We need a laser-navigated towing robot for factories that still move their carts with people and forklifts. It drives up to a cart, couples itself, tows it and drops it off. Carts weigh up to 2000 kg on their own wheels, on dry, level hall floors with dips of up to 5 mm. I want at least 0.9 m/s on the straights and a path radius of 1.5 m in corners, where the drawbar can stand 40 degrees off line. The drawbars exist already: each ends in a flat steel eye, 104 mm wide and 28 thick, with a 44 mm hole and its underside 223 mm above the floor.

It has to pass gaps 650 mm wide and conveyors 750 mm above the floor, and park in 2 m bays. Keep it under 400 kg for the goods lifts. Some racks carry a guard rail, a 40 mm tube with its middle 430 mm above the floor. The robot may lean on that with 500 N and must run along it without scraping. Our chargers press two brushes against a vehicle's left side, one above the other, 47 mm apart and centred 182 mm above the floor, at 40 A. I want four hours of towing between charges.

People walk in the same aisles, so we work to ISO 3691-4. If it dies on the way, one person with hand tools must be able to free the cart and roll the robot aside. We expect to build 200 a year, and parts plus assembly should stay under 15,000 euros each. Processes and suppliers are up to you.

## Design

## What 2000 kg asks of the floor

I take 2% rolling resistance and a start at 0.16 m/s². The cart then pulls with 2000 x 9.81 x 0.02 + 2000 x 0.16 = 712 N. The robot's own 378 kg or so adds 135 N, so the wheels must push 847 N. For the jerk when a drawbar's slack runs out, I size the hitch for 1400 N.

Pushing 847 N at a friction of 0.6 takes 1410 N of load on the driven wheels, also over a dip. The drawbar's side pull in a bend is the second load case: 712 x sin 40° = 458 N.

## Steering against the cart

The cheapest layout is two driven wheels on a rigid axle near mid-length, with swivel castors at the corners. It fails in the bend. The pin is 963 mm behind the axle, so the side pull makes 441 N m. Over a track of 398 mm, that asks 1108 N more from one wheel and 1108 N less from the other. A wheel grips to only 528 N.

A single motor-steered drive wheel would work, but one tread must carry all the grip, and it needs two different drives, one of them twice as strong. Two equal drives suit the price aim better at this volume.

So both driven wheels hang under one turntable that swivels 60 degrees each way, steered by their difference in speed. The two rear castors are fixed and hold the tail. They sit 765 mm behind the swivel and 198 mm ahead of the pin, so they take 458 x 963/765 = 576 N. Even 200 mm more wheelbase, most of what the bay allows, would only bring that down to 552 N. Five 19 mm plates under the tail and three on each side of the hitch, 57 kg in all, load these castors. I estimate 1510 N on the pair, or about 830 N of side grip at a more cautious friction of 0.55.

## Two drives in a narrow body

Each wheel needs 42 N m. A 2.39 N m servo through a 10:1 planetary gearbox and a 21:63 gear pair gives 2.39 x 30 x 0.92 = 66 N m. At 3000 rpm the 200 mm wheel runs at 1.05 m/s. The floor lets go at 53 N m, which is 18 N m at the gearbox, rated 40.

Motor, gearbox, brake and encoder reach 242 mm inward from each carrier. End to end, the two drives would be 688 mm wide over the wheel caps. I lay them side by side, facing opposite ways: 452 mm, with the same pieces left and right.

The carriers are milled from 6061 aluminium. Each slides on two hardened 20 mm rods, 310 mm apart, with 12 mm of travel each way. Two springs of 345 N and the drive's own weight put about 880 N on each wheel, and about 780 N in a 5 mm dip. A crossed roller bearing carries the turntable. With both drives at full bump and both wheels slipping, the springs push up with 1.9 kN, and 1.36 kN at the floor, 237 mm below, tips it with 320 N m. Over its 124 mm roller circle that makes 1.36 + 2 x 0.32/0.124 + 0.44 x 1.9 = 7.4 kN, against 50.9 kN static.

## A pin that pushes gently

The pin rises from below through the eye. A 30 mm pin in a 44 mm hole leaves 7 mm all round for docking, and it stands 31 mm above the eye. Lowered by 66 mm, it is 7 mm below it.

A crank driving the pin both ways would push up with 12 N m / 33 mm = 364 N, also against a finger or a missed eye. Instead a spring inside the pin lifts it with 65 N at most, and the crank's roller only presses down. The cart stays coupled without power, and a dead robot is freed by pushing the pin down by hand.

At 1400 N, 35 mm above the middle of its upper bush, the hollow 42CrMo4 pin sees 21 MPa. Four M12 screws take the pull into a 12.7 mm tail plate, with about 930 N in each upper one.

## Seeing and touching

A lidar on a mast would see over people but not pass the conveyors. It stands in a hood on the deck, 640 mm high, and looks out just above the hood's top. An obstacle scanner looks out of the nose through a 196 degree slot, 150 mm above the floor. Braking at 0.5 m/s² takes 1.05²/(2 x 0.5) = 1.1 m. With 0.2 m to react and 0.3 m for a foot under its plane, its field at full speed is 1.6 m long. With a full cart, that braking takes 2378 x 0.5 = 1189 N, more than the wheels' 1056 N of grip. Rolling resistance of 2% gives 467 N of it, but an easy-rolling cart gives less, so the stop must be measured with such a cart before the field is fixed. A pressure-sensitive edge wraps the nose.

Six 60 mm nylon rollers on the deck stand 15 mm outside the flanks, at the guard rail's height.

## Making 200 a year

Castings would need patterns, and their seats would still be machined. The frame is laser-cut S235 plate, 5 to 13 mm thick. Tabs in slots 0.2 mm wider locate the plates, so they need little welding fixture. Plate is heavy, but the tail needs weight anyway. The 3 mm shell is rolled at its corners; hoods and brackets are folded.

Hubs, axles, pins and rollers are turned, with related seats cut in one chucking. Gears are hobbed from 16MnCr5 and case-hardened. The control panel is milled acetal, and the tail lenses are cut acrylic.

Motors, gearboxes, wheels, castors, bearings, battery, servo drives, computer, safety relay and sensors are bought.

## Leads that move

Motor leads make an S for the suspension, then rise through the hollow kingpin and twist there. Leads from the tail to the electrics run in two side ducts and through grommets in the bulkheads. The lid's leads hang in a loop. The lidar's leads have slack under the deck, so the deck can be stood beside the robot before anything is unplugged.

## Building and servicing

The frame is welded and coated, then gets its castors. The drive unit is built on the bench, where four long bolts draw its springs to length. The frame is lowered onto it by the bulkheads' holes, and the wheels go in through the arches. Hitch, weights, electrics and battery follow, then deck and lid. Six screws free the deck with its rollers and lidar.

For a dead robot, a key switch lifts the brakes from a small battery of their own. The drive unit is turned straight, and a jack screw in each arch lifts its wheel about 10 mm. The robot then rolls on its castors.

## Check against the brief

- **2000 kg:** to be tested, since it rests on the floor's friction. At 0.6, grip is 1056 N on a flat floor and about 940 N in a 5 mm dip, against 847 N. With both wheels at full droop, 12 mm, only about 760 N is left, and a full cart may not start.
- **0.9 m/s:** met, 1.05 m/s.
- **1.5 m radius:** met at 27 degrees of steering. The flanks have no sensor below the lidar's plane, so I limit speed to 0.2 m/s beyond 21 degrees. Corners are slow.
- **Drawbar at 40 degrees:** 576 N against an estimated 830 N; to be tested. A 1400 N jerk at that angle would ask 1133 N and drag the tail sideways, so in bends the drives must take up the slack with less than 1020 N.
- **Eye:** met in size; docking isn't shown yet. Pin and hole fit, and the guide's four screws are countersunk, flush with the plate at 215 mm: that leaves 8 mm under the eye, and 3 mm in a 5 mm dip, or 7 and 2 mm over the lowered pin. Cap heads would end 223 mm above the floor, level with the eye's underside, so the eye could rub on them or catch in a dip. To back onto the eye within 7 mm, the errors of lidar and steering have to be added up, then tried on the carts.
- **Size:** met; 583 wide, 1729 long and 640 high, against 650, 2000 and 750.
- **Mass:** the pieces add up to about 378 kg, 20 kg of it ballast in the nose. That is under 400; to be tested on scales.
- **Guard rail, 500 N:** rollers at the right height; to be tested.
- **Charger:** met; two copper strips, 47 mm apart and centred 182 mm up, dead until a charger is found. The lowest rating in their path is the charge diode's 60 A, against 40 A.
- **Four hours:** 467 N at 1.05 m/s and 75% efficiency, plus 120 W of controls, is about 770 W. 90% of 4.1 kWh lasts 4.8 hours; to be tested.
- **ISO 3691-4:** not met, and still to be tested; the bare flanks are the weak point. Each needs a safety scanner near the floor that stops the robot as the nose's does, and the model doesn't have these. They must cover the tail too, where only the lidar, 600 mm up, watches as the robot backs onto a cart. Their place, their extra cost and their fields for the 650 mm gaps, the guard rail and the charger are still to be worked out.
- **Dead robot:** provided for; to be tested with one person.
- **Cost:** not costed. Two equal drives and a frame without casting tools serve it, but parts and assembly have to be priced against the 15,000 euros before release.

One more trade-off is the light nose. Without ballast the front castors would carry an estimated 230 N, and a 1400 N jerk takes off 1400 x 237/1162 = 286 N. With these castors in a 5 mm dip, the drive's four springs of 10.4 N/mm take off another 4 x 10.4 x 5 x (765/1162)² = 90 N. They would be 286 + 90 - 230 = 146 N short, and the nose would lift for a moment. So three 19 mm plates, 20 kg in all, are screwed onto the castor deck above them. They add 199 N, which leaves 53 N in hand. The 230 N is only an estimate, so the castors' loads are still to be weighed, and starts must be soft.

design.py (build123d, millimetres) builds the pieces and their assembly, and ends with product, the parts list, where each made piece names the folder of its shop programs. Its other words: bodies: what moves as one, the first standing still; joins: how the copies of a body hold; joints: a tree, each at 0 in the pose drawn; stops: copies that meet at the end of a range; couples: gears, screws, belts and cables; followers: pushed along until they touch; rolls: how it runs on the floor; springs: their two ends; cables: drawn only; order: each copy with the way it comes from, and how far; show: about six seconds of the product at work; along: threaded on before the wire is fixed; carries: the load of its use; yearly: how many are made in a year; spec: the ratings, loads, sizes and flows of such a product; drives: what moves each axis. Part 1 of 5:

FILE: design.py
"""Laser-navigated tugger for carts of 2000 kg. x to its right, y forward from the rear wall, z up from the floor."""
import math
from functools import cache

from build123d import *


# ---- Stock and standard sizes
THIN, SHEET, PLATE_5, PLATE_6, PLATE_8, PLATE_10, PLATE_13, PLATE_19 = 1.9, 3.04, 4.76, 6.35, 7.94, 9.53, 12.7, 19.05
ACRYLIC = 3
PITCH = {3: 0.5, 4: 0.7, 5: 0.8, 6: 1, 8: 1.25, 10: 1.5, 12: 1.75}
CORE = {3: 2.5, 4: 3.3, 5: 4.2, 6: 5, 8: 6.8, 10: 8.5, 12: 10.2}
CLEAR = {3: 3.4, 4: 4.5, 5: 5.5, 6: 6.6, 8: 9, 10: 11, 12: 13.5}
CAP_HEAD = {3: 5.5, 4: 7, 5: 8.5, 6: 10, 8: 13, 10: 16, 12: 18}
CLINCH = {4: (5.4, 7.9, 2), 5: (6.4, 8.7, 2), 6: (8.7, 11, 4)}  # self-clinching nuts: shank, body, height
SINK = 2.24  # ISO 10642 head, in thread diameters
LEAD_IN = 0.5
EDGE_BREAK, BREAK_FROM = 0.3, 60  # on cuts over this length that a hand meets; sheets too large for the tumbler are brushed at the bench before coating


def both(*points):
    """The points and their mirror images across the centre line, left ones first."""
    return [(side * x, y) for side in (-1, 1) for x, y in points]


def four(dx, dy, at=(0, 0)):
    return [(at[0] + i * dx / 2, at[1] + j * dy / 2) for i in (-1, 1) for j in (-1, 1)]


def moved(points, *places):
    return [(at[0] + x, at[1] + y) for at in places for x, y in points]


def polar(radius, angle, at=(0, 0)):
    return at[0] + radius * math.cos(math.radians(angle)), at[1] + radius * math.sin(math.radians(angle))


def circle_of(count, diameter, first=0, at=(0, 0)):
    return [polar(diameter / 2, first + k * 360 / count, at) for k in range(count)]


# ---- Body
HALF, LENGTH, SKIRT, DECK_TOP = 255, 1505, 50, 420
TAIL_R, NOSE_R = 50, 120
SHELL_TOP = DECK_TOP - PLATE_5
INNER = HALF - SHEET
FIT_UP = 0.05  # the open shell is clamped onto the frame, and the welds bridge gaps of up to 0.5; drawn nearly shut
SLOPE_Y, SLOPE = 1160, 10
SEAM_REAR, SEAM_FRONT = 90, 1345  # the right wall is welded in
TAIL_CENTRE, NOSE_CENTRE = (HALF - TAIL_R, TAIL_R), (HALF - NOSE_R, LENGTH - NOSE_R)
AXLE_Y, WHEEL_D = 855, 200
ARCH_BASE, ARCH_TOP_W, ARCH_TOP, ARCH_R = 346, 206, 202, 12
MARK_HOLE, MARK_AT = 5, (825, 348)
TAIL_LAMP_W, TAIL_LAMP_Z, TAIL_LAMP_JOINT, LENS_LAP = 400, (310, 345), 59, 10
TAIL_HOLES, TAIL_HOLE_D = both((50, 299), (21, 293)), 8
SOCKET_AT, SOCKET_HOLE, SOCKET_PITCH = (128, 266), 30, 36
CORNER_LAMP_Z, CORNER_LAMP_ANGLES, CORNER_LAMP_ARC, CORNER_LAMP_LAP, BOND = (304, 346), (2.5, 50), 54, 5, 0.1
CORNER_LAMP_R = NOSE_R - SHEET - BOND
CORNER_LENS_START, CORNER_LENS_ARC, CORNER_LENS_TAB, CORNER_LENS_H, CORNER_LENS_T = 6.7, 43, 8, 41, 8
CORNER_LENS_R = CORNER_LAMP_R + BOND
SLOT_Z, SLOT_ANGLE = (130, 170), 24  # the obstacle scanner looks out over 196 unbroken degrees, 150 above the floor
BLOCK_ANGLE, BLOCK_Z, BLOCK_W, BLOCK_L, BLOCK_T, BLOCK_PITCH, BLOCK_SEAT, BLOCK_R = 45, 257, 26, 110, 12, 76, 6, 4
BLOCK_COUNTERBORE, BLOCK_EDGE = 10, 1.5
BUMPER_END, BUMPER_T, BUMPER_H, RAIL_H = 1284, 34, 40, 28
CREASE_AT, CREASE_D = 18, 2.4  # where the safety edge's soft nose meets its foot
BUMPER_Z = SKIRT + BUMPER_H / 2
RAIL_SIDE_SCREWS, RAIL_FRONT_SCREWS, BUMPER_LEAD = (1305, 1365), (-95, 0, 95), (50, 8)
HATCH_AT, HATCH_OPENING, HATCH_SIZE, HATCH_R = (167, 247), (110, 114), (130, 154), 10  # in the right wall, before the fuses
HATCH_SCREWS = four(100, 134, HATCH_AT)
ISOLATOR_AT, ISOLATOR_HOLE, ISOLATOR_PITCH, KEY_SWITCH_AT = (330, 235), 52, 54, (1190, 290)  # in the right wall
TAIL_STOP_AT = (125, 368)  # a second stop button in the right wall, within reach from the hitch
ISOLATOR_SCREWS = four(ISOLATOR_PITCH, ISOLATOR_PITCH, ISOLATOR_AT)

# ---- Frame
FLOOR_TOP = SKIRT + PLATE_8
RIM_BOTTOM = SHELL_TOP - PLATE_6
RIM_HALF, RIM_OPENING = 222, (40, 1105)
FRAME_HALF = INNER - FIT_UP
BAY_HALF, WELL_R, WELL_TIPS = 252, 250, 177  # the drive unit swivels in this bay
BULKHEAD_T = PLATE_10
BULKHEADS = (235, AXLE_Y - BAY_HALF - BULKHEAD_T, AXLE_Y + BAY_HALF)  # rear faces
LIFT_HOLES, LIFT_HOLE_D = both((209, 383)), 14  # in each bulkhead, for the shackles of a hoist
TAB_W, TAB_PLAY, TAB_SHORT, WIDE_TABS, NARROW_TABS = 40, 0.2, 1, (-150, 150), (-70, 70)  # tabs and slots locate the plates for welding
NOTCH_HALF, NOTCH_Z, NOTCH_R = 190, 270, 10
DUCT_X, DUCT_Z, DUCT_SIZE, DUCT_HOLE, DUCT_BORE = 221, 335, 50, 36, 30
TAIL_PLATE_W, TAIL_PLATE_TOP = 400, 230
CASTORS, CASTOR_WELL = both((135, 1290)), 210
FIXED_CASTORS, FIXED_WELL = both((180, 90)), (91, 136, 10)  # they take the drawbar's side pull, 198 ahead of the pin
CASTOR_DECK, CASTOR_PITCH = 155, (80, 60)
CASTOR_DECK_TOP = CASTOR_DECK + PLATE_10
CASTOR_SCREWS = [p for at in CASTORS for p in four(*CASTOR_PITCH, at)]
FIXED_SCREWS = [p for at in FIXED_CASTORS for p in four(*CASTOR_PITCH[::-1], at)]
BRIDGE_TOP = NOTCH_Z + PLATE_10
WEIGHT_SIZE, WEIGHT_Y, WEIGHT_COUNT, WEIGHT_R, WEIGHT_PLAY = (246, 198), 126, 5, 10, 3  # the stack hangs between the fixed castors
WEIGHT_SCREWS, WEIGHT_BOTTOM = four(80, 70, (0, 115)), CASTOR_DECK - WEIGHT_COUNT * PLATE_19
NOSE_WEIGHT_SIZE, NOSE_WEIGHT_Y, NOSE_WEIGHT_COUNT = (400, 114), 1319, 3  # they go in through the nose's opening, and lie between release battery and scanner leads
NOSE_WEIGHT_SCREWS = four(260, 70, (0, NOSE_WEIGHT_Y))
SCANNER_Y, SCANNER_W, SCANNER_BODY, SCANNER_WINDOW, SCANNER_PLAY = 1468, 60, 40, 36, 3
SCANNER_SCREWS = both((20, SCANNER_Y - 20))
SCANNER_HOOD_Y, SCANNER_HOOD_TOP, SCANNER_HOOD_HALF = 1420, 211, 240
HOOD_WAYS_Z, SCANNER_WAY_D, SCANNER_LEADS, BUMPER_WAY_D = 186, 24, (-5, 5), 10
STRAP_AT, STRAP_W, STRAP_T, STRAP_PAD, STRAP_RUN, STRAP_TRAIL = (0, 560), 24, 2, 14, 60, 40

# ---- Deck, rollers and lidar hood
DECK_HALF, DECK_END = 252, 1128
DECK_SCREWS, DECK_CLEAR = both((229, 29), (242, 411), (242, 854)), 5.8  # ISO 273 coarse
DECK_HOLES, DECK_HOLE_D = [(0, 479), (0, 823)], 22
ROLLER_X, ROLLER_FIRST, ROLLER_PITCH = 240, 192, 444
ROLLERS = both(*[(ROLLER_X, ROLLER_FIRST + k * ROLLER_PITCH) for k in range(3)])
DECK_DOWELS = [(x + 3, y + 20) for x, y in ROLLERS[0:3:2]]  # under two rollers; they bring the lidar back to its place after service
DECK_DOWEL_L, DECK_DOWEL_IN, DECK_SLOT = 10, 5.8, (10, 6.1)  # the rear dowel, among the screws, has the round hole, and the front one the slot
ROLLER_NUT_WAY = 13  # in the rim, round the rollers' clinch nuts: the rollers come off with the deck
ROLLER_D, ROLLER_H, ROLLER_GAP, ROLLER_LIP, ROLLER_LIP_D, ROLLER_EDGE = 60, 14, 1.5, 2, 22, 1.5
ROLLER_BEARING = (10, 26, 8, 15.1)  # 6000: bore, outside, width, inner ring
ROLLER_PRESS, ROLLER_GROOVE_W = 0.08, 1.3
POST_D, POST_FOOT, POST_CAP = 15, ROLLER_GAP + ROLLER_LIP, 4
HOOD_HALF, HOOD_Y, HOOD_H, HOOD_FLANGE = 99, (848, 1113), 163, 23
HOOD_MIDDLE, HOOD_PITCH = sum(HOOD_Y) / 2, (222, 213)
HOOD_SCREWS = four(*HOOD_PITCH, (0, HOOD_MIDDLE))
LIDAR_Y, LIDAR_TOP, LIDAR_H, LIDAR_BODY, LIDAR_OPENING = 1030, 640, 152, (102, 105, 97), (122, 128)
STAND_HALF, STAND_L, STAND_FLANGE, LIDAR_PITCH = 55, 110, 26, 70
STAND_H = LIDAR_TOP - LIDAR_H - DECK_TOP
STAND_SCREWS = four(142, 70, (0, LIDAR_Y))
PORTS, PORT_HOLE = [(56, 102), (56, 40)], 24.4
GROMMET_AT, GROMMET_HOLE = (0, 915), 40

# ---- Nose; places on it are across, and down the slope from its crest
NOSE_RUN = (LENGTH - SHEET - FIT_UP - SLOPE_Y) / math.cos(math.radians(SLOPE))
NOSE_OPENING = (212, 40, 305, 60)  # half width, from, to, corner radius
HINGE_S, LID_HALF, LID_END, LID_R, LID_GAP = 30, 232, 333, 97, 0.5
HINGE_XS = (-183, 0, 183)
LID_OPENING = (196, 85, 286, 50)
LID_SWING = 124.7  # it leans on the lidar hood
PANEL_HALF, PANEL_S, PANEL_R, PANEL_T, PANEL_CORNER = 217, (78, 310), 80, PLATE_13, 8
PANEL_EDGE, PANEL_COUNTERBORE, PANEL_TAP = 1, 8, 7
PANEL_SCREWS, PANEL_SCREW_SEAT = both((206, 109), (204, 252), (132, 297)), 7
DISPLAY_AT, DISPLAY_WINDOW, GAUGE_AT, GAUGE_WINDOW, WINDOW_R = (0, 162), (146, 130), (-175, 174), (31, 64), 4
DISPLAY_SCREWS, GAUGE_SCREWS = four(166, 70, DISPLAY_AT), [(GAUGE_AT[0], GAUGE_AT[1] + s) for s in (-42, 42)]
BUTTONS, BUTTON_WELL, BUTTON_FLOOR, BUTTON_HOLE = [(-71, 267), (-116, 230), (-118, 117)], 38, 5, 22.3  # IEC 60947 hole
STOP_AT, ANTENNA_AT, ANTENNA_HOLE = (150, 180), (100, 255), 12
HANDLE_S, HANDLE_PITCH, HANDLE_H = 322, 88, 42
GRIP_SIZE, GRIP_DROP, GRIP_PITCH, GRIP_S, GRIP_Y = (160, 14, 44), 36, 60, 70, 1114  # a cable clamp on the lid and one on the rim
LID_LEADS = {"reset": (-70, 4), "gauge": (-55, 4), "battery": (-40, 4), "power": (-25, 4), "start": (-10, 4), "display": (5, 6), "antenna": (45, 3), "stop": (63, 5)}  # place across, diameter

# ---- Charging plate; places on it are along the body and up, from its middle
CHARGE_Y, CHARGE_Z, CHARGE_BASE, CHARGE_FACE, CHARGE_RIM, CHARGE_H = 327, 182, (268, 109), (166, 84), 10, 25
STRIP_SIZE, STRIP_OFFSET, STRIP_R, STRIP_SEAT, STRIP_PLAY = (158, 30), 23.5, 5, 4, 0.4
STUD_PITCH, STUD_WAY = 124, 24
CHARGE_STUDS, CHARGE_SCREWS, CHARGE_TAP = four(STUD_PITCH, 2 * STRIP_OFFSET), four(70, 60), 15
LUG_T, LUG_REACH, LUG_L, NUT_POCKET = 1.5, 14, 16, (12, 5.5)
GROOVE_W, GROOVE_L, GROOVE_OFFSET, GROOVE_DEEP = 3.175, 212, 4.5, 6
LINK_AT, LINK_SIZE, LINK_SCREWS, LINK_HOLE = (148, 187), (87, 50), [(-36, -12), (29, -10), (29, 10)], 16
LINK_NOTCH = (6, 50, 5.5)  # in the insulator's rear edge: depth, width, corner radius

# ---- Drive; places in it are toward the motor, up, and outward from the carrier's inner face
CARRIER_X, CARRIER_T, CARRIER_FLOOR = 124, 36, 14
CASE_X, CASE_HALF, CASE_R, EAR_X, EAR_T, EAR_HIGH = (-80, 127), 75, 10, (131, 178), 46, 80
TRAVEL, ROD_X, ROD_D, ROD_PLAY, ROD_HEAD = 12, 155, 20, 0.04, 33
# flanged PTFE composite bush, ISO 3547: bore, outside, length, flange, wall. It bears 22 kN in motion; a stop in a bend puts 0.7 kN on it
ROD_BUSH = (20, 23, 21.5, 30, 1.5)
PAD_D, PAD_T, SPRING_WASHER = 34, 5, (60, 22, 4)  # ISO 7093 M20
SOLE_Z, SPINE_HALF, WELL_HALF = 38, 112, 135
SOLE_TOP = SOLE_Z + PLATE_6
EAR_LOW = SOLE_TOP + PAD_T + TRAVEL + ROD_BUSH[4] - WHEEL_D / 2
# a jack screw beside each wheel, reached through the arch, bears on a tongue of the sole plate: 15 turns lift the wheel 10 off the floor
JACK_X, JACK_Z, JACK_L, JACK_TIP = -121, 60, 90, SOLE_TOP + TRAVEL + 1
JACK_LUG_Y, JACK_LUG_T, JACK_FOOT = (-32, 18), 10, (35, 16)
JACK_LUG_SCREWS, TONGUE_X, TONGUE_Y, TONGUE_R = [(JACK_X, -24), (JACK_X, -8)], 198, 106, 45
ROD_SPOTS = four(2 * CARRIER_X + EAR_T, 2 * ROD_X)
SPRING_Z = WHEEL_D / 2 + EAR_HIGH + ROD_BUSH[4] + SPRING_WASHER[2]
TABLE_TOP, TABLE_R, TABLE_HOLE, TABLE_SEAT = 258, 23, 134, 3
TABLE_Z = TABLE_TOP - PLATE_13
TABLE_CLAMPS = four(200, 200)  # screws hold the plate on the mill by these holes
ROD_L, ROD_SHOULDER, ROD_TAPS, RELIEF_W, ROD_RELIEF_D = TABLE_Z + TABLE_SEAT - SOLE_TOP, SPRING_Z + TRAVEL - SOLE_TOP, (46, 24), 3, 19
# 10.4 N/mm and 345 N each: with its drive's own weight a wheel carries 880 N, and 630 N at full droop
SPRING_D, SPRING_WIRE, SPRING_COILS, SPRING_FITTED, SPRING_FREE = 44, 4.5, 6.5, TABLE_Z - SPRING_Z, 93
SLEW_D, SLEW_OD, SLEW_B, SLEW_N, SLEW_PCI, SLEW_PCO = 80, 165, 22, 10, 97, 148  # crossed roller bearing RU124: bore, outside, width, holes and their circles
SLEW_TOP = TABLE_Z + TABLE_SEAT
KINGPIN_D, KINGPIN_H, KINGPIN_SPIGOTS, KINGPIN_BORE, KINGPIN_LIP = 110, NOTCH_Z - SLEW_TOP, (6, 9), 66, 5
KINGPIN_SCREWS, SLEW_SCREWS, CODE_SCREWS = circle_of(SLEW_N, SLEW_PCI), circle_of(SLEW_N, SLEW_PCO), circle_of(5, SLEW_PCO, 18)
KINGPIN_LOCATORS, LOCATOR_HOLE = KINGPIN_SCREWS[::5], 8.7  # two short screws hold the kingpin on its bearing, and their heads clock it in the bridge
BRIDGE_SCREWS = [p for p in KINGPIN_SCREWS if p not in KINGPIN_LOCATORS]
MOTOR_WAY_D, MOTOR_WAY_BORE = 60, 52
STEER, STEER_STOP_R = 60, 135  # the heads of three M10 screws end the swivel
STEER_STOP = polar(STEER_STOP_R, -90)
BRIDGE_STOPS = [polar(STEER_STOP_R, -90 + s * (STEER + 2 * math.degrees(math.asin(CAP_HEAD[10] / 2 / STEER_STOP_R)))) for s in (-1, 1)]
CODE_RING, READER_SIZE, READER_GAP, READER_ANGLE, READER_STUB, READER_STUB_L = (163, 124, 9), (25, 30, 19.5), 0.8, 120, 12, 30
READER_R = (CODE_RING[0] + READER_SIZE[0]) / 2 + READER_GAP
READER_AT, READER_SCREWS = polar(READER_R, READER_ANGLE), [(0, -11), (0, 11)]
# the encoder's head hangs through a window of the bridge from a slotted plate, and is set from above against a feeler gauge; places are outward from the head's middle
READER_PLATE, READER_WINDOW, READER_PLATE_X, READER_SLOT, GAUGE_SLOT = (74, 42), (38, 34), -1, 8, (6, 14)
READER_PLATE_SCREWS = moved(both((29, 0)), (READER_PLATE_X, 0))
MODULE, PINION_TEETH, GEAR_TEETH, BACKLASH, MESH_ANGLE = 2, 21, 63, 0.1, 15
PINION_AT = polar(MODULE * (PINION_TEETH + GEAR_TEETH) / 2, MESH_ANGLE)
GEAR_ROOM, PINION_ROOM = 136, 84
GEAR_Z, GEAR_T, GEAR_BORE, GEAR_RECESS, GEAR_PCD = 16, 18, 46, 3, 66
PINION_Z, PINION_T, PINION_BORE, KEY, KEY_L, KEY_DEEP = 13, 22, 20, 6, 20, 3.5  # DIN 6885 A
KEYWAY_TO = PINION_BORE / 2 + 2.8
GEARBOX_PILOT, GEARBOX_PILOT_H, GEARBOX_PCD, GEARBOX_L, GEARBOX_WAY, GEARBOX_RATIO = 60, 3, 70, 82, 48, 10  # 80 mm planetary face
GEARBOX_SCREWS, COUNTERBORE = circle_of(4, GEARBOX_PCD, 45, PINION_AT), (11.5, 7)
CLAMP = Location((15.5, 8, 14 - GEARBOX_L), (-90, 0, 0))  # the screw that draws the gearbox's slit hub onto the motor shaft
MOTOR_W, MOTOR_L, MOTOR_FLANGE, MOTOR_PILOT, MOTOR_PCD, MOTOR_SHAFT, BRAKE_L, ENCODER_L = 80, 102, 8, 70, 90, 19, 34, 24  # 80 mm servo flange
COVER_T, COVER_LIP_D, COVER_POCKET, COVER_TAP = 12, 92, (38, 6), 12
COVER_SCREWS = [(x, s * y) for x, y in ((-66, 62), (42, 65), (115, 62)) for s in (-1, 1)]
DOWELS, DOWEL_D, DOWEL_L, DOWEL_IN = [(-68, -40), (105, -38)], 6, 20, 10
WHEEL_BEARING = (25, 52, 15, 33.6)  # 6205: bore, outside, width, inner ring
AXLE_FLANGE, AXLE_FLANGE_T, AXLE_SPIGOT, AXLE_PCD, END_TAP = 68, 8, 32, 52, 14
HUB_Z, HUB_L, HUB_D, HUB_FLANGE, HUB_FLANGE_T, HUB_PILOT, HUB_PILOT_H, HUB_LIP_D, HUB_TAP = GEAR_Z + GEAR_T - GEAR_RECESS, 53, 80, 116, 12, 64, 8, 46, 12
END_FLOAT = 0.2  # between wheel gear and inner bearing, so that the gear's screws can't strain the bearings
SPACER_D, SPACER_L = 31, HUB_L - 2 * WHEEL_BEARING[2] - END_FLOAT
SPACER_COLLAR, RING_SPACER_BORE, AXLE_LEAD_IN, TOOTH_LEAD_IN = (44.4, 6), 45, 1.5, 1
WASHER_D, WASHER_T = 32, 5
WHEEL_Z, WHEEL_W, TREAD_T, WHEEL_WEB, WHEEL_PCD = 50, 50, 10, 10, 96
CAP_Z, CAP_DIMPLES, CAP_DIMPLE = HUB_Z + HUB_L + WHEEL_WEB, circle_of(3, 60), (6, 4)

# ---- Hitch
HITCH_HALF, HITCH_L, HITCH_BOTTOM, HITCH_TOP, HITCH_FLANGE = 205, 190, 42, 215, 23
HITCH_FLANGE_L, HITCH_COVER_GAP = HITCH_L - 3 * THIN, 0.2
HITCH_PLATE_HALF, HITCH_FLOOR, CHEEK_X, CHEEK_TAP = 201, 45, 131, 13
HITCH_UNDER, HITCH_FLOOR_TOP, HITCH_END = HITCH_TOP - PLATE_10, HITCH_FLOOR + PLATE_5, -HITCH_L + THIN + LEAD_IN
HITCH_COVER_SCREWS = both((192, -43), (192, -148))
HITCH_BOLTS, HITCH_WAY, HITCH_WAY_D = both((173, 85), (173, 182)), (105, 182), 25
HITCH_FLOOR_SCREWS = both((CHEEK_X + PLATE_10 / 2, -40), (CHEEK_X + PLATE_10 / 2, -155))
HITCH_WEIGHT_Y, HITCH_WEIGHT_Z, HITCH_WEIGHT_COUNT, HITCH_WEIGHT_SCREWS = (-184, -26), (51, 197), 3, [(-140, 124), (-70, 124)]  # on each cheek
PIN_Y, PIN_D, PIN_TOP, PIN_STROKE, PIN_PLAY = -108, 30, 282, 66, 0.06
GUIDE_SCREWS = four(104, 80)
PIN_BUSH = (30, 34, 26, 42, 2)
GUIDE_FLANGE, GUIDE_FLANGE_T, GUIDE_D, GUIDE_L, GUIDE_SEAT = 150, 12, 56, 58, 46
GUIDE_SPIGOT_H = PLATE_10 - PIN_BUSH[4]
FOOT_TOP = HITCH_UNDER - GUIDE_L - PIN_BUSH[4]
PIN_NECK, PIN_THREAD, FINE_PITCH, RELIEF_D, PIN_BORE, PIN_BORE_L = 20, 24, 1.5, 21.6, 17, 125
FOOT_X, FOOT_HALF, FORK = (-46, 42), 44, (13, 4.6)
PIN_TRAVEL = PIN_STROKE + 2  # the crank passes its dead centre before the pin meets the stem's base
STEM_BASE, STEM_BASE_D, STEM_D, STEM_L, STEM_TAP = FOOT_TOP - PIN_NECK - PIN_TRAVEL - HITCH_FLOOR_TOP, 28, 11, 110, 9
PIN_SPRING_D, PIN_SPRING_WIRE, PIN_SPRING_COILS, PIN_SPRING_FITTED = 15.5, 1.6, 40, PIN_BORE_L + PIN_TRAVEL
PIN_SPRING_FREE = PIN_SPRING_FITTED + 55  # 34 N raised and 75 N lowered, against 10 N of weight
CAM_D, CAM_W, CAM_STUD, CAM_SHANK = 16, 11, 16, 8  # cam follower KR16
CRANK_R, CRANK_W, CRANK_TAIL, CRANK_X, CRANK_KEY, CRANK_KEYWAY_TO = PIN_STROKE / 2, 26, 17.5, 44, 4, 7.8  # DIN 6885 keyway
CRANK_Z = FOOT_TOP + CAM_D / 2 - CRANK_R
WORM_X, WORM_TILT, WORM_BRACKET_Y, WORM_BRACKET_TOP, WORM_FOOT, BRACKET_FOOT = 69, 30, (-140, -52), 162, 36, 32
WORM_SCREWS = four(50, 34, (-9, 0))
WORM_BRACKET_SCREWS = [(WORM_X + 24, y) for y in (-125, -67)]
FEELER_X, FEELER_TOP, FEELER_SIZE, FEELER_GAP, FEELER_HOLES = (-92, -35), 156, (32, 17, 18), 1.5, [(-10, 0), (4, 0)]
FEELERS = [(FOOT_X[0] - FEELER_GAP - FEELER_SIZE[0] / 2, FOOT_TOP - PLATE_6 / 2 - drop) for drop in (0, PIN_STROKE)]
FEELER_SCREWS = moved(FEELER_HOLES, *FEELERS)
CRANK_FEELER_AT = (PIN_Y + CRANK_W / 2 + FEELER_GAP + FEELER_SIZE[0] / 2, 149)  # a third switch stops the crank at its top
FEELER_BRACKET_SCREWS = [(x, PIN_Y - 20) for x in (-78, -49)]

# ---- Electrics
BATTERY_Y, BATTERY_SIZE = 432, (340, 310, 245)
BATTERY_SCREWS = four(366, 210, (0, BATTERY_Y))
CONVERTER_AT, PRECHARGE_AT, DIODE_AT, MINUS_AT, HORN_AT, RESERVE_AT, CHOPPER_AT = (-100, 125), (-185, 85), (-185, 181), (120, 205), (-150, 1212), (140, 1212), (100, 638)
CONTACTORS, FUSES = [(20, 185), (20, 115), (20, 48)], [(180, 115), (140, 115), (100, 115)]  # main, charging plate, tail socket; main, converter, tail socket
CONTACTOR_EARS, FUSE_EARS, MINUS_EARS, PRECHARGE_EARS, HORN_EARS, RESERVE_EARS, CHOPPER_EARS = both((37, 0)), [(0, -57), (0, 57)], both((22, 0)), [(0, -37), (0, 37)], both((36, 0)), both((56, 0)), both((72, 0))
CONVERTER_SCREWS = four(70, 144, CONVERTER_AT)
POWER_SCREWS = moved(CONTACTOR_EARS, *CONTACTORS) + moved(FUSE_EARS, *FUSES) + moved(MINUS_EARS, MINUS_AT) + moved(PRECHARGE_EARS, PRECHARGE_AT, DIODE_AT)
NOSE_SCREWS, CHOPPER_SCREWS = moved(HORN_EARS, HORN_AT) + moved(RESERVE_EARS, RESERVE_AT), moved(CHOPPER_EARS, CHOPPER_AT)
TRAY_SIZE, TRAY_LIFT = (410, 356), 15
TRAY_OPENING, TRAY_KEYHOLE = 112, (135, 46)  # the kingpin's screws and the steering encoder come out through these
TRAY_TOP = BRIDGE_TOP + TRAY_LIFT + PLATE_5
TRAY_POSTS = both((88, 690), (162, 868), (70, 1020))
SERVO_DRIVES, COMPUTER_AT, BOARD_AT, DIN_AT, DIN_L = both((155, 772)), (-143, 955), (0, 725), (94, 960), 206
TRAY_SCREWS = [p for at in SERVO_DRIVES for p in four(60, 144, at)] + four(80, 134, COMPUTER_AT)
DIN_SCREWS = moved(both((DIN_L / 2 - 8, 0)), DIN_AT)
RELEASE_X, RELAY_X, RADIO_X, TERMINALS_X = 26, 68, 112, 155
BOARD_SIZE, BOARD_T, BOARD_LIFT, BOARD_HOLES = (140, 84), 1.6, 10, four(130, 74) + [(0, -37), (0, 37)]
BOARD_ROW = 33  # the board's plugs stand in two rows
BOARD_PLUGS = {name: (x, -BOARD_ROW) for name, x in (("switches", -45), ("tail", -18), ("hitch motor", 18), ("safety", 34), ("supply", 52))}
BOARD_PLUGS |= {name: (x, BOARD_ROW) for name, x in (("CAN", -43), ("buttons", -20), ("lamps", 21), ("brakes", 48))}
BOARD_TOP = TRAY_TOP + BOARD_LIFT + BOARD_T

# ---- Where the groups stand
UP = (Align.CENTER, Align.CENTER, Align.MIN)
DOWN = (Align.CENTER, Align.CENTER, Align.MAX)
FLIP = Rot(180, 0, 0)
NOSE = Location((0, SLOPE_Y, SHELL_TOP), (-SLOPE, 0, 0))
PANEL = NOSE * Pos(0, 0, SHEET)
STEERING = Pos(0, AXLE_Y)
READER_PLAN = STEERING * Location((*READER_AT, 0), (0, 0, READER_ANGLE))
READER = Pos(0, 0, BRIDGE_TOP) * READER_PLAN
RODS = moved(ROD_SPOTS, (0, AXLE_Y))
DRIVES = [Location(Plane((s * CARRIER_X, AXLE_Y, WHEEL_D / 2), (0, s, 0), (s, 0, 0))) for s in (-1, 1)]
CHARGER = Location(Plane((-HALF, CHARGE_Y, CHARGE_Z), (0, -1, 0), (-1, 0, 0)))
LINK = Location(Plane((-HALF, *LINK_AT), (0, -1, 0), (-1, 0, 0)))
BLOCKS = [Location(Plane((s * polar(TAIL_R, -BLOCK_ANGLE, TAIL_CENTRE)[0], polar(TAIL_R, -BLOCK_ANGLE, TAIL_CENTRE)[1], BLOCK_Z), polar(1, s * (90 - BLOCK_ANGLE)) + (0,), polar(1, s * (90 - BLOCK_ANGLE) - 90) + (0,))) for s in (-1, 1)]
WORM = Location(Plane((WORM_X, PIN_Y, CRANK_Z), (0, *polar(1, 180 - WORM_TILT)), (-1, 0, 0)))
CRANK = Location(Plane((CRANK_X + PLATE_10, PIN_Y, CRANK_Z), (0, 0, -1), (-1, 0, 0)))
ON_KEY, ON_SHAFT = Location((CRANK_TAIL, 0, PLATE_10 / 2), (0, 90, 0)), Location((0, CRANK_W / 2, PLATE_10 / 2), (-90, 0, 0))  # the crank's two set screws
CRANK_FEELER = Location(Plane((WORM_X - PLATE_5, *CRANK_FEELER_AT), (0, -1, 0), (1, 0, 0)))
HINGES = [PANEL * Location((x, HINGE_S, 0), (0, 0, 90)) for x in HINGE_XS]
RAIL_SCREWS = [Location(Plane((s * HALF, y, BUMPER_Z), z_dir=(s, 0, 0))) for s in (-1, 1) for y in RAIL_SIDE_SCREWS] + [Location(Plane((x, LENGTH, BUMPER_Z), z_dir=(0, 1, 0))) for x in RAIL_FRONT_SCREWS]


def across(y):
    """A wall across the body: x and z of the product lie in it, and it faces the rear."""
    return Location((0, y, 0), (90, 0, 0))


def along(x):
    """A wall along the body: y and z of the product lie in it, and it faces right."""
    return Location(Plane.YZ.offset(x))


def spots(place, points, height=0):
    return [place * Pos(*p, height) for p in points]


HOOD_WAYS, RIGHT_WALL = across(SCANNER_HOOD_Y) * Pos(0, HOOD_WAYS_Z), along(HALF)


# ---- Features that many pieces share
def holes(points, diameter):
    with Locations(*points):
        Hole(diameter / 2)


def sunk_holes(places, size, clear=None):
    """Clearance holes for ISO 10642 screws."""
    with Locations(*places):
        CounterSinkHole((clear or CLEAR[size]) / 2, SINK * size / 2, counter_sink_angle=90)


def bores(places, diameter, depth):
    with Locations(*places):
        Cylinder(diameter / 2, depth, align=DOWN, mode=Mode.SUBTRACT)


def tapped(places, size, depth):
    """Blind threads, drilled three pitches deeper."""
    bores(places, size, depth)
    bores(places, CORE[size], depth + 3 * PITCH[size])


def disc(diameter, low, high, mode=Mode.ADD):
    with Locations((0, 0, low)):
        Cylinder(diameter / 2, high - low, align=UP, mode=mode)


def block(size, at, mode=Mode.ADD):
    with Locations(at):
        Box(*size, align=UP, mode=mode)


def rims(builder, *which):
    """The round edges about the z axis, each given as (diameter, height)."""
    return [e for e in builder.edges().filter_by(GeomType.CIRCLE) for d, z in which if abs(2 * e.radius - d) < 0.005 and (e.arc_center - Vector(0, 0, z)).length < 0.005]


def broken(blank, t, square=()):
    """A sheet with its outline and openings broken on both sides. Small holes stay square, and so do the edges in the planes given: butt seams, and ends in a bend's relief."""
    with BuildPart() as piece:
        add(blank)
        sides = [face for face in piece.faces() if face.area > t * sum(e.length for e in face.edges()) / 2]  # a cut face is only t wide
        edges = [e for face in sides for wire in face.wires() if wire.length > BREAK_FROM for e in wire.edges()]
        chamfer([e for e in edges if edges.count(e) == 1 and all(abs(plane.to_local_coords(e @ 0.5).Z) > 0.01 for plane in square)], EDGE_BREAK)
    return piece.part


def outline(corners):
    """A face through corners (x, y) or (x, y, radius)."""
    with BuildSketch(mode=Mode.PRIVATE) as face:
        with BuildLine():
            Polyline(*[c[:2] for c in corners], close=True)
        make_face()
        for x, y, radius in [c for c in corners if len(c) == 3]:
            fillet(face.vertices().sort_by_distance((x, y, 0))[0], radius)
    found = face.sketch.face()
    return found if found.normal_at().Z > 0 else -found


def plan(half, rear, front, rear_r=0, front_r=0):
    """A face that is symmetric about the centre line."""
    return outline([(x, y, r) if r else (x, y) for x, y, r in ((-half, rear, rear_r), (half, rear, rear_r), (half, front, front_r), (-half, front, front_r))])


def folded(path, t):
    """The section of a sheet that lies left of a path; a square corner (x, y) is bent to one thickness, (x, y, radius) to that inner radius."""
    ways = [(Vector(b[:2]) - Vector(a[:2])).normalized() for a, b in zip(path, path[1:])]
    lefts = [Vector(-w.Y, w.X) * t for w in ways]
    near, far = [path[0]], [tuple(Vector(path[0]) + lefts[0])[:2]]
    for k, corner in enumerate(path[1:-1]):
        radius, turns_left = corner[2] if len(corner) == 3 else t, ways[k].cross(ways[k + 1]).Z > 0
        near.append((*corner[:2], radius + t * turns_left))
        far.append((*tuple(Vector(corner[:2]) + lefts[k] + lefts[k + 1])[:2], radius + t * (not turns_left)))
    return outline(near + [path[-1], tuple(Vector(path[-1]) + lefts[-1])[:2]] + far[::-1])


def sector(inside, outside, low, high, angles):
    """A piece of a ring about the z axis."""
    face = Plane.XZ * Pos((inside + outside) / 2, (low + high) / 2) * Face.make_rect(outside - inside, high - low)
    return Solid.revolve(face.rotate(Axis.Z, angles[0]), angles[1] - angles[0], Axis.Z)


def gear_outline(teeth):
    """Involute teeth of 20 degrees, the first one on the x axis."""
    pitch_r, pressure = MODULE * teeth / 2, math.radians(20)
    base_r, tip_r, root_r, blend = pitch_r * math.cos(pressure), pitch_r + MODULE, pitch_r - 1.25 * MODULE, 0.38 * MODULE

    def half(r):
        roll = math.acos(min(base_r / r, 1))
        return math.degrees((math.pi * MODULE / 2 - BACKLASH) / (2 * pitch_r) + math.tan(pressure) - pressure - math.tan(roll) + roll)

    radii = [root_r + blend + (tip_r - root_r - blend) * k / 6 for k in range(7)]
    foot = half(radii[0]) + math.degrees(0.8 * blend / root_r)
    flank = [(root_r, foot), (root_r + 0.3 * blend, 0.7 * half(radii[0]) + 0.3 * foot)] + [(r, half(r)) for r in radii]
    edges = []
    for k in range(teeth):
        mid = 360 * k / teeth
        rising, falling = [Vector(polar(r, mid - a)) for r, a in flank], [Vector(polar(r, mid + a)) for r, a in flank[::-1]]
        edges += [Edge.make_spline(rising), Edge.make_three_point_arc(rising[-1], polar(tip_r, mid), falling[0]), Edge.make_spline(falling),
                  Edge.make_three_point_arc(falling[-1], polar(root_r, mid + 180 / teeth), polar(root_r, mid + 360 / teeth - foot))]
    return Face(Wire(edges))


# ---- Frame
def tabs(xs, edge, reach, t):
    """On the edge at this y of a plate that is t thick; reach has the sign of the way they point."""
    for x in xs:
        block((TAB_W, abs(reach), t), (x, edge + reach / 2, 0))


def slots(xs, start, width, t):
    """In a plate that is t thick, for the tabs of one that lies from this y on."""
    for x in xs:
        block((TAB_W + TAB_PLAY, width + TAB_PLAY, t), (x, start + width / 2, 0), Mode.SUBTRACT)


def floor_blank():
    with BuildPart() as floor:
        extrude(plan(FRAME_HALF, SHEET + FIT_UP, AXLE_Y - WELL_TIPS, rear_r=TAIL_R - SHEET - FIT_UP), PLATE_8)
        holes([(0, AXLE_Y)], 2 * WELL_R)
        with BuildSketch():
            with Locations(*FIXED_CASTORS):
                RectangleRounded(*FIXED_WELL)
            with Locations((0, WEIGHT_Y)):  # the counterweights go in from below
                RectangleRounded(*[side + 2 * WEIGHT_PLAY for side in WEIGHT_SIZE], WEIGHT_R + WEIGHT_PLAY)
        extrude(amount=PLATE_8, mode=Mode.SUBTRACT)
        slots(NARROW_TABS, SHEET, PLATE_13, PLATE_8)
        for y in BULKHEADS[:2]:
            slots(WIDE_TABS, y, BULKHEAD_T, PLATE_8)
        holes(BATTERY_SCREWS, 8)
        chamfer([e for e in floor.edges().group_by(Axis.Z)[0].filter_by(GeomType.CIRCLE) if abs(2 * e.radius - 8) < 0.01], EDGE_BREAK)
        holes([STRAP_AT], 6)
    return floor.part


def make_floor():
    return broken(floor_blank(), PLATE_8)


def nose_plan(rear):
    return plan(FRAME_HALF, rear, LENGTH - SHEET - FIT_UP, front_r=NOSE_R - SHEET - FIT_UP)


def nose_floor_blank():
    with BuildPart() as floor:
        extrude(nose_plan(AXLE_Y + WELL_TIPS), PLATE_8)
        holes([(0, AXLE_Y)], 2 * WELL_R)
        holes(CASTORS, CASTOR_WELL)
        slots(WIDE_TABS, BULKHEADS[2], BULKHEAD_T, PLATE_8)
        slots(WIDE_TABS, SCANNER_HOOD_Y, 2 * SHEET, PLATE_8)
        block((SCANNER_W + 2 * SCANNER_PLAY, 2 * SCANNER_W + 2 * SCANNER_PLAY, PLATE_8), (0, SCANNER_Y + SCANNER_W / 2, 0), Mode.SUBTRACT)  # the scanner goes in from below
    return floor.part


def make_nose_floor():
    return broken(nose_floor_blank(), PLATE_8)


def bulkhead(deck_tabs):
    with BuildPart() as wall:
        extrude(outline([(-FRAME_HALF, FLOOR_TOP), (FRAME_HALF, FLOOR_TOP), (FRAME_HALF, RIM_BOTTOM), (NOTCH_HALF, RIM_BOTTOM), (NOTCH_HALF, NOTCH_Z, NOTCH_R),
                         (-NOTCH_HALF, NOTCH_Z, NOTCH_R), (-NOTCH_HALF, RIM_BOTTOM), (-FRAME_HALF, RIM_BOTTOM)]), BULKHEAD_T)
        tabs(WIDE_TABS, FLOOR_TOP, TAB_SHORT - PLATE_8, BULKHEAD_T)
        slots(deck_tabs, CASTOR_DECK, PLATE_10, BULKHEAD_T)
        holes(both((DUCT_X, DUCT_Z)), DUCT_HOLE)
        holes(LIFT_HOLES, LIFT_HOLE_D)
    return wall.part


def make_bulkhead():
    return bulkhead(WIDE_TABS)


def make_battery_bulkhead():
    return bulkhead([])


def make_tail_plate():
    with BuildPart() as plate:
        extrude(plan(TAIL_PLATE_W / 2, FLOOR_TOP, TAIL_PLATE_TOP, front_r=10), PLATE_13)
        tabs(NARROW_TABS, FLOOR_TOP, TAB_SHORT - PLATE_8, PLATE_13)
        slots(NARROW_TABS, CASTOR_DECK, PLATE_10, PLATE_13)
        holes(HITCH_BOLTS, 12)
        holes([HITCH_WAY], HITCH_WAY_D)
    return plate.part


def make_rear_castor_deck():
    with BuildPart() as deck:
        extrude(plan(FRAME_HALF, SHEET + FIT_UP, BULKHEADS[0], rear_r=TAIL_R - SHEET - FIT_UP), PLATE_10)
        block((TAIL_PLATE_W + TAB_PLAY, 2 * (SHEET + PLATE_13), PLATE_10), (0, 0, 0), Mode.SUBTRACT)
        tabs(NARROW_TABS, SHEET + PLATE_13, TAB_SHORT - PLATE_13, PLATE_10)
        tabs(WIDE_TABS, BULKHEADS[0], BULKHEAD_T - TAB_SHORT, PLATE_10)
        holes(FIXED_SCREWS, 8)
        holes(WEIGHT_SCREWS, 10)
        holes(CONVERTER_SCREWS + POWER_SCREWS, 5)
    return deck.part


def make_front_castor_deck():
    with BuildPart() as deck:
        extrude(nose_plan(BULKHEADS[2] + BULKHEAD_T), PLATE_10)
        block((2 * HALF, 2 * (LENGTH - SCANNER_HOOD_Y), PLATE_10), (0, LENGTH, 0), Mode.SUBTRACT)
        tabs(WIDE_TABS, BULKHEADS[2] + BULKHEAD_T, TAB_SHORT - BULKHEAD_T, PLATE_10)
        tabs(NARROW_TABS, SCANNER_HOOD_Y, SHEET, PLATE_10)
        holes(CASTOR_SCREWS + NOSE_WEIGHT_SCREWS, 8)
        holes(NOSE_SCREWS, 5)
    return deck.part


def make_scanner_hood():
    wall = SCANNER_HOOD_Y + SHEET / 2
    with BuildPart() as hood:
        extrude(Plane.YZ * folded([(LENGTH, SCANNER_HOOD_TOP), (SCANNER_HOOD_Y, SCANNER_HOOD_TOP), (SCANNER_HOOD_Y, FLOOR_TOP)], SHEET), SCANNER_HOOD_HALF, both=True)
        extrude(nose_plan(0), DECK_TOP, mode=Mode.INTERSECT)
        for x in WIDE_TABS:
            block((TAB_W, SHEET, PLATE_8 - TAB_SHORT), (x, wall, SKIRT + TAB_SHORT))
        for x in NARROW_TABS:
            block((TAB_W + TAB_PLAY, SHEET, PLATE_10 + TAB_PLAY), (x, wall, CASTOR_DECK - TAB_PLAY / 2), Mode.SUBTRACT)
        bores([HOOD_WAYS], SCANNER_WAY_D, SHEET)
        bores([HOOD_WAYS * Pos(BUMPER_LEAD[0], 0)], BUMPER_WAY_D, SHEET)
        holes(SCANNER_SCREWS, CLEAR[5])
    return hood.part


def side_view():
    """The body from the side, with its sloping nose."""
    over = LENGTH + 10
    return outline([(-10, SKIRT), (over, SKIRT), (over, SHELL_TOP - (over - SLOPE_Y) * math.tan(math.radians(SLOPE))), (SLOPE_Y, SHELL_TOP), (-10, SHELL_TOP)])


def wheel_arch():
    return outline([(AXLE_Y - ARCH_BASE / 2, SKIRT - 1), (AXLE_Y + ARCH_BASE / 2, SKIRT - 1), (AXLE_Y + ARCH_TOP_W / 2, ARCH_TOP, ARCH_R), (AXLE_Y - ARCH_TOP_W / 2, ARCH_TOP, ARCH_R)])


def nose_corners(angles):
    """Places that turn a sector over these angles onto the left and the right corner of the nose."""
    return [Location((-NOSE_CENTRE[0], NOSE_CENTRE[1], 0), (0, 0, 180 - sum(angles))), Pos(*NOSE_CENTRE)]


def block_screws(height=0):
    return [p for at in BLOCKS for p in spots(at, [(0, -BLOCK_PITCH / 2), (0, BLOCK_PITCH / 2)], height)]


def shell_blank():
    path = [(HALF, SEAM_FRONT), (HALF, LENGTH, NOSE_R - SHEET), (-HALF, LENGTH, NOSE_R - SHEET), (-HALF, 0, TAIL_R - SHEET), (HALF, 0, TAIL_R - SHEET), (HALF, SEAM_REAR)]
    limit = Solid.extrude(Plane.YZ.offset(-HALF - 10) * side_view(), (2 * HALF + 20, 0, 0))
    line = [e for e in plan(HALF, 0, LENGTH, TAIL_R, NOSE_R).edges() if e.center().X < HALF - 1]
    line += [Edge.make_line((HALF, TAIL_R), path[-1]), Edge.make_line(path[0], (HALF, NOSE_CENTRE[1]))]
    skin = [face for e in line for face in (Face.extrude(e, (0, 0, DECK_TOP)) & limit).faces()]
    with BuildPart() as shell:
        for face in skin:  # the outer skin, thickened inward, so that every edge is square to the sheet
            outward = face.normal_at().dot(face.center() - Vector(0, LENGTH / 2, face.center().Z)) > 0
            add(Solid.thicken(face, -SHEET if outward else SHEET))
        extrude(Plane.YZ.offset(-HALF) * wheel_arch(), SHEET, mode=Mode.SUBTRACT)
        bores([along(-INNER) * Pos(*MARK_AT)], MARK_HOLE, SHEET)
        bores(spots(CHARGER, CHARGE_STUDS), STUD_WAY, SHEET)
        bores(spots(CHARGER, CHARGE_SCREWS), CLEAR[5], SHEET)
        bores([LINK], LINK_HOLE, SHEET)
        bores(spots(LINK, LINK_SCREWS), 3, SHEET)
        block((TAIL_LAMP_W, 4 * SHEET, TAIL_LAMP_Z[1] - TAIL_LAMP_Z[0]), (0, 0, TAIL_LAMP_Z[0]), Mode.SUBTRACT)
        bores(spots(across(0), TAIL_HOLES), TAIL_HOLE_D, SHEET)
        bores(spots(across(0), [SOCKET_AT]), SOCKET_HOLE, SHEET)
        bores(spots(across(0), four(SOCKET_PITCH, SOCKET_PITCH, SOCKET_AT)), 3, SHEET)
        bores(spots(across(0), HITCH_BOLTS), CLEAR[12], SHEET)
        bores(spots(across(0), [HITCH_WAY]), HITCH_WAY_D, SHEET)
        bores(block_screws(1), CLEAR[5], SHEET + 2)
        bores(RAIL_SCREWS, 3, SHEET)
        bores([across(LENGTH - SHEET) * Pos(BUMPER_LEAD[0], BUMPER_Z)], BUMPER_LEAD[1], SHEET)
        for angles, heights in ((CORNER_LAMP_ANGLES, CORNER_LAMP_Z), ((SLOT_ANGLE, 90), SLOT_Z)):
            for corner in nose_corners(angles):
                add(corner * sector(NOSE_R - 10, NOSE_R + 10, *heights, angles), mode=Mode.SUBTRACT)
        block((2 * NOSE_CENTRE[0], 20, SLOT_Z[1] - SLOT_Z[0]), (0, LENGTH, SLOT_Z[0]), Mode.SUBTRACT)
    return shell.part


def make_shell():
    return broken(shell_blank(), SHEET, [Plane.XZ.offset(-y) for y in (SEAM_REAR, SEAM_FRONT)])


def side_wall_blank():
    with BuildPart() as wall:
        extrude(side_view(), SHEET)
        block((SEAM_FRONT - SEAM_REAR, 2 * DECK_TOP, SHEET), ((SEAM_FRONT + SEAM_REAR) / 2, 0, 0), Mode.INTERSECT)
        extrude(wheel_arch(), SHEET, mode=Mode.SUBTRACT)
        holes([(RAIL_SIDE_SCREWS[0], BUMPER_Z)], 3)
        with BuildSketch():
            with Locations(HATCH_AT):
                RectangleRounded(*HATCH_OPENING, HATCH_R)
        extrude(amount=SHEET, mode=Mode.SUBTRACT)
        holes([ISOLATOR_AT], ISOLATOR_HOLE)
        holes([KEY_SWITCH_AT, TAIL_STOP_AT], BUTTON_HOLE)
        holes(HATCH_SCREWS + ISOLATOR_SCREWS, 4)
    return wall.part

def make_side_wall():
    return broken(side_wall_blank(), SHEET, [Plane.YZ.offset(x) for x in (SEAM_REAR, SEAM_FRONT)])


def make_fuse_hatch():
    with BuildPart() as hatch:
        with BuildSketch():
            with Locations(HATCH_AT):
                RectangleRounded(*HATCH_SIZE, HATCH_R)
        extrude(amount=THIN)
        holes(HATCH_SCREWS, CLEAR[4])
    return hatch.part


def grip_screws(y):
    return both((GRIP_PITCH / 2, y))


def make_rim():
    with BuildPart() as rim:
        extrude(plan(FRAME_HALF, SHEET + FIT_UP, SLOPE_Y - 1, rear_r=TAIL_R - SHEET - FIT_UP), PLATE_6)
        extrude(plan(RIM_HALF, *RIM_OPENING, 25, 25), PLATE_6, mode=Mode.SUBTRACT)
        holes(DECK_SCREWS, 5)
        holes(ROLLERS, ROLLER_NUT_WAY)
        holes(DECK_DOWELS, DOWEL_D)
        sunk_holes(spots(Pos(), grip_screws(GRIP_Y), PLATE_6), 4)
    return rim.part


def hinge_screws(side):
    """On the slope; side -1 gives those of the fixed leaves."""
    return [(x + s * HINGE_PY / 2, HINGE_S + side * HINGE_PX / 2) for x in HINGE_XS for s in (-1, 1)]


def nose_plate_blank():
    half, start, end, radius = NOSE_OPENING
    with BuildPart() as plate:
        extrude(plan(FRAME_HALF, 0, NOSE_RUN, front_r=NOSE_R - 1.8), PLATE_5)
        extrude(plan(half, start, end, 5, radius), PLATE_5, mode=Mode.SUBTRACT)
        holes(hinge_screws(-1), CLINCH[6][0])
    return plate.part


def make_nose_plate():
    return broken(nose_plate_blank(), PLATE_5)


def make_bridge():  # roofs the drive bay and carries the kingpin
    with BuildPart() as bridge:
        extrude(plan(FRAME_HALF, AXLE_Y - BAY_HALF, AXLE_Y + BAY_HALF), PLATE_10)
        extrude(plan(NOTCH_HALF - NOTCH_R - TAB_PLAY / 2, BULKHEADS[1], BULKHEADS[2] + BULKHEAD_T), PLATE_10)  # tongues that lie in the bulkheads' notches
        holes([STEERING], SLEW_D)
        holes(spots(STEERING, BRIDGE_SCREWS), CLEAR[5])
        holes(spots(STEERING, KINGPIN_LOCATORS), LOCATOR_HOLE)
        holes(spots(STEERING, BRIDGE_STOPS), 10)
        with BuildSketch(Plane(READER_PLAN)):
            with Locations((READER_PLATE_X, 0)):
                RectangleRounded(*READER_WINDOW, 3)
        extrude(amount=PLATE_10, mode=Mode.SUBTRACT)
        holes(spots(READER_PLAN, READER_PLATE_SCREWS), 4)
        holes(TRAY_POSTS, 6)
        holes(CHOPPER_SCREWS, 5)
    return bridge.part


def make_encoder_plate():
    with BuildPart() as plate:
        with BuildSketch():
            with Locations((READER_PLATE_X, 0)):
                RectangleRounded(*READER_PLATE, 4)
            with Locations(*READER_PLATE_SCREWS):
                SlotOverall(READER_SLOT, CLEAR[4], mode=Mode.SUBTRACT)
            with Locations((-READER_SIZE[0] / 2 - READER_GAP, 0)):  # over the air gap
                RectangleRounded(*GAUGE_SLOT, 1, mode=Mode.SUBTRACT)
        extrude(amount=SHEET)
        Hole(READER_STUB / 2 + 0.5)
        holes(READER_SCREWS, CLEAR[3])
    return plate.part


def make_counterweight():  # its weight gives the fixed castors their side grip against the cart
    with BuildPart() as weight:
        with BuildSketch():
            with Locations((0, WEIGHT_Y)):
                RectangleRounded(*WEIGHT_SIZE, WEIGHT_R)
        extrude(amount=PLATE_19)
        holes(WEIGHT_SCREWS, CLEAR[10])
    return weight.part


def make_nose_weight():  # keeps the front castors on the floor when a drawbar's slack runs out
    with BuildPart() as weight:
        with BuildSketch():
            with Locations((0, NOSE_WEIGHT_Y)):
                RectangleRounded(*NOSE_WEIGHT_SIZE, WEIGHT_R)
        extrude(amount=PLATE_19)
        holes(NOSE_WEIGHT_SCREWS, CLEAR[8])
    return weight.part


def board_posts():
    return [(BOARD_AT[0] + x, BOARD_AT[1] + y) for x, y in BOARD_HOLES]


def make_electrical_plate():
    with BuildPart() as plate:
        with BuildSketch():
            with Locations((0, AXLE_Y)):
                RectangleRounded(*TRAY_SIZE, 8)
        extrude(amount=PLATE_5)
        holes([STEERING], TRAY_OPENING)
        extrude(STEERING * Rot(0, 0, READER_ANGLE - 90) * plan(TRAY_KEYHOLE[1] / 2, 0, TRAY_KEYHOLE[0], front_r=5), PLATE_5, mode=Mode.SUBTRACT)
        holes(TRAY_POSTS, CLEAR[6])
        holes(TRAY_SCREWS + DIN_SCREWS, 4)
        holes(board_posts(), 3)
    return plate.part


def make_io_board():
    with BuildPart() as board:
        with BuildSketch():
            Rectangle(*BOARD_SIZE)
        extrude(amount=BOARD_T)
        holes(BOARD_HOLES, 3.2)
    return board.part


# ---- Deck, rollers and lidar hood
def deck_blank():
    with BuildPart() as deck:
        extrude(plan(DECK_HALF, HALF - DECK_HALF, DECK_END, TAIL_R - HALF + DECK_HALF, 3), PLATE_5)
        holes(DECK_HOLES, DECK_HOLE_D)
        holes([GROMMET_AT], GROMMET_HOLE)
        holes(ROLLERS, CLINCH[6][0])
        holes(DECK_DOWELS[:1], DOWEL_D + 0.03)
        with BuildSketch():
            with Locations(DECK_DOWELS[1]):
                SlotOverall(*DECK_SLOT, rotation=90)
        extrude(amount=PLATE_5, mode=Mode.SUBTRACT)
        holes(HOOD_SCREWS + STAND_SCREWS, CLINCH[5][0])
        sunk_holes(spots(Pos(), DECK_SCREWS, PLATE_5), 5, DECK_CLEAR)
    return deck.part


def make_deck():  # six screws free it, and it lifts off with rollers, lidar and hood: 12 kg
    return broken(deck_blank(), PLATE_5)


def make_roller():
    seat, groove = ROLLER_BEARING[1] - ROLLER_PRESS, ROLLER_LIP + ROLLER_BEARING[2]
    with BuildPart() as roller:
        disc(ROLLER_D, 0, ROLLER_H)
        disc(ROLLER_LIP_D, 0, ROLLER_LIP, Mode.SUBTRACT)
        disc(seat, ROLLER_LIP, ROLLER_H, Mode.SUBTRACT)  # pressed on the 6000 bearing
        disc(CIRCLIP_GROOVE, groove, groove + ROLLER_GROOVE_W, Mode.SUBTRACT)  # DIN 472; the clip carries the roller when the nylon swells
        chamfer(rims(roller, (ROLLER_D, 0), (ROLLER_D, ROLLER_H)), ROLLER_EDGE)
        chamfer(rims(roller, (seat, ROLLER_H)), LEAD_IN)
    return roller.part


def make_roller_post():
    top = POST_FOOT + ROLLER_BEARING[2] - 0.3
    with BuildPart() as post:
        disc(POST_D, 0, POST_FOOT)
        disc(ROLLER_BEARING[0], POST_FOOT, top)
        chamfer(rims(post, (ROLLER_BEARING[0], top)), LEAD_IN)
        Hole(CLEAR[6] / 2)
    return post.part


def sunk_washer(diameter, thickness):
    with BuildPart() as washer:
        disc(diameter, 0, thickness)
        chamfer(rims(washer, (diameter, thickness)), 0.3)
        sunk_holes([(0, 0, thickness)], 6)
    return washer.part


def make_roller_cap():
    return sunk_washer(POST_D, POST_CAP)


def hat(half, height, flange, t):
    return folded([(half + flange, t), (half, t), (half, height), (-half, height), (-half, t), (-half - flange, t)], t)


def make_lidar_hood():
    with BuildPart() as hood:
        section = folded([(HOOD_Y[1], 0.2), (HOOD_Y[1], HOOD_H), (HOOD_Y[0], HOOD_H), (HOOD_Y[0], 0.2)], THIN)
        extrude(Plane.YZ * section, HOOD_HALF - THIN, both=True)
        block((*LIDAR_OPENING, HOOD_H), (0, LIDAR_Y, 0), Mode.SUBTRACT)
        bores(spots(across(HOOD_Y[0]), PORTS), PORT_HOLE, THIN)
    return hood.part
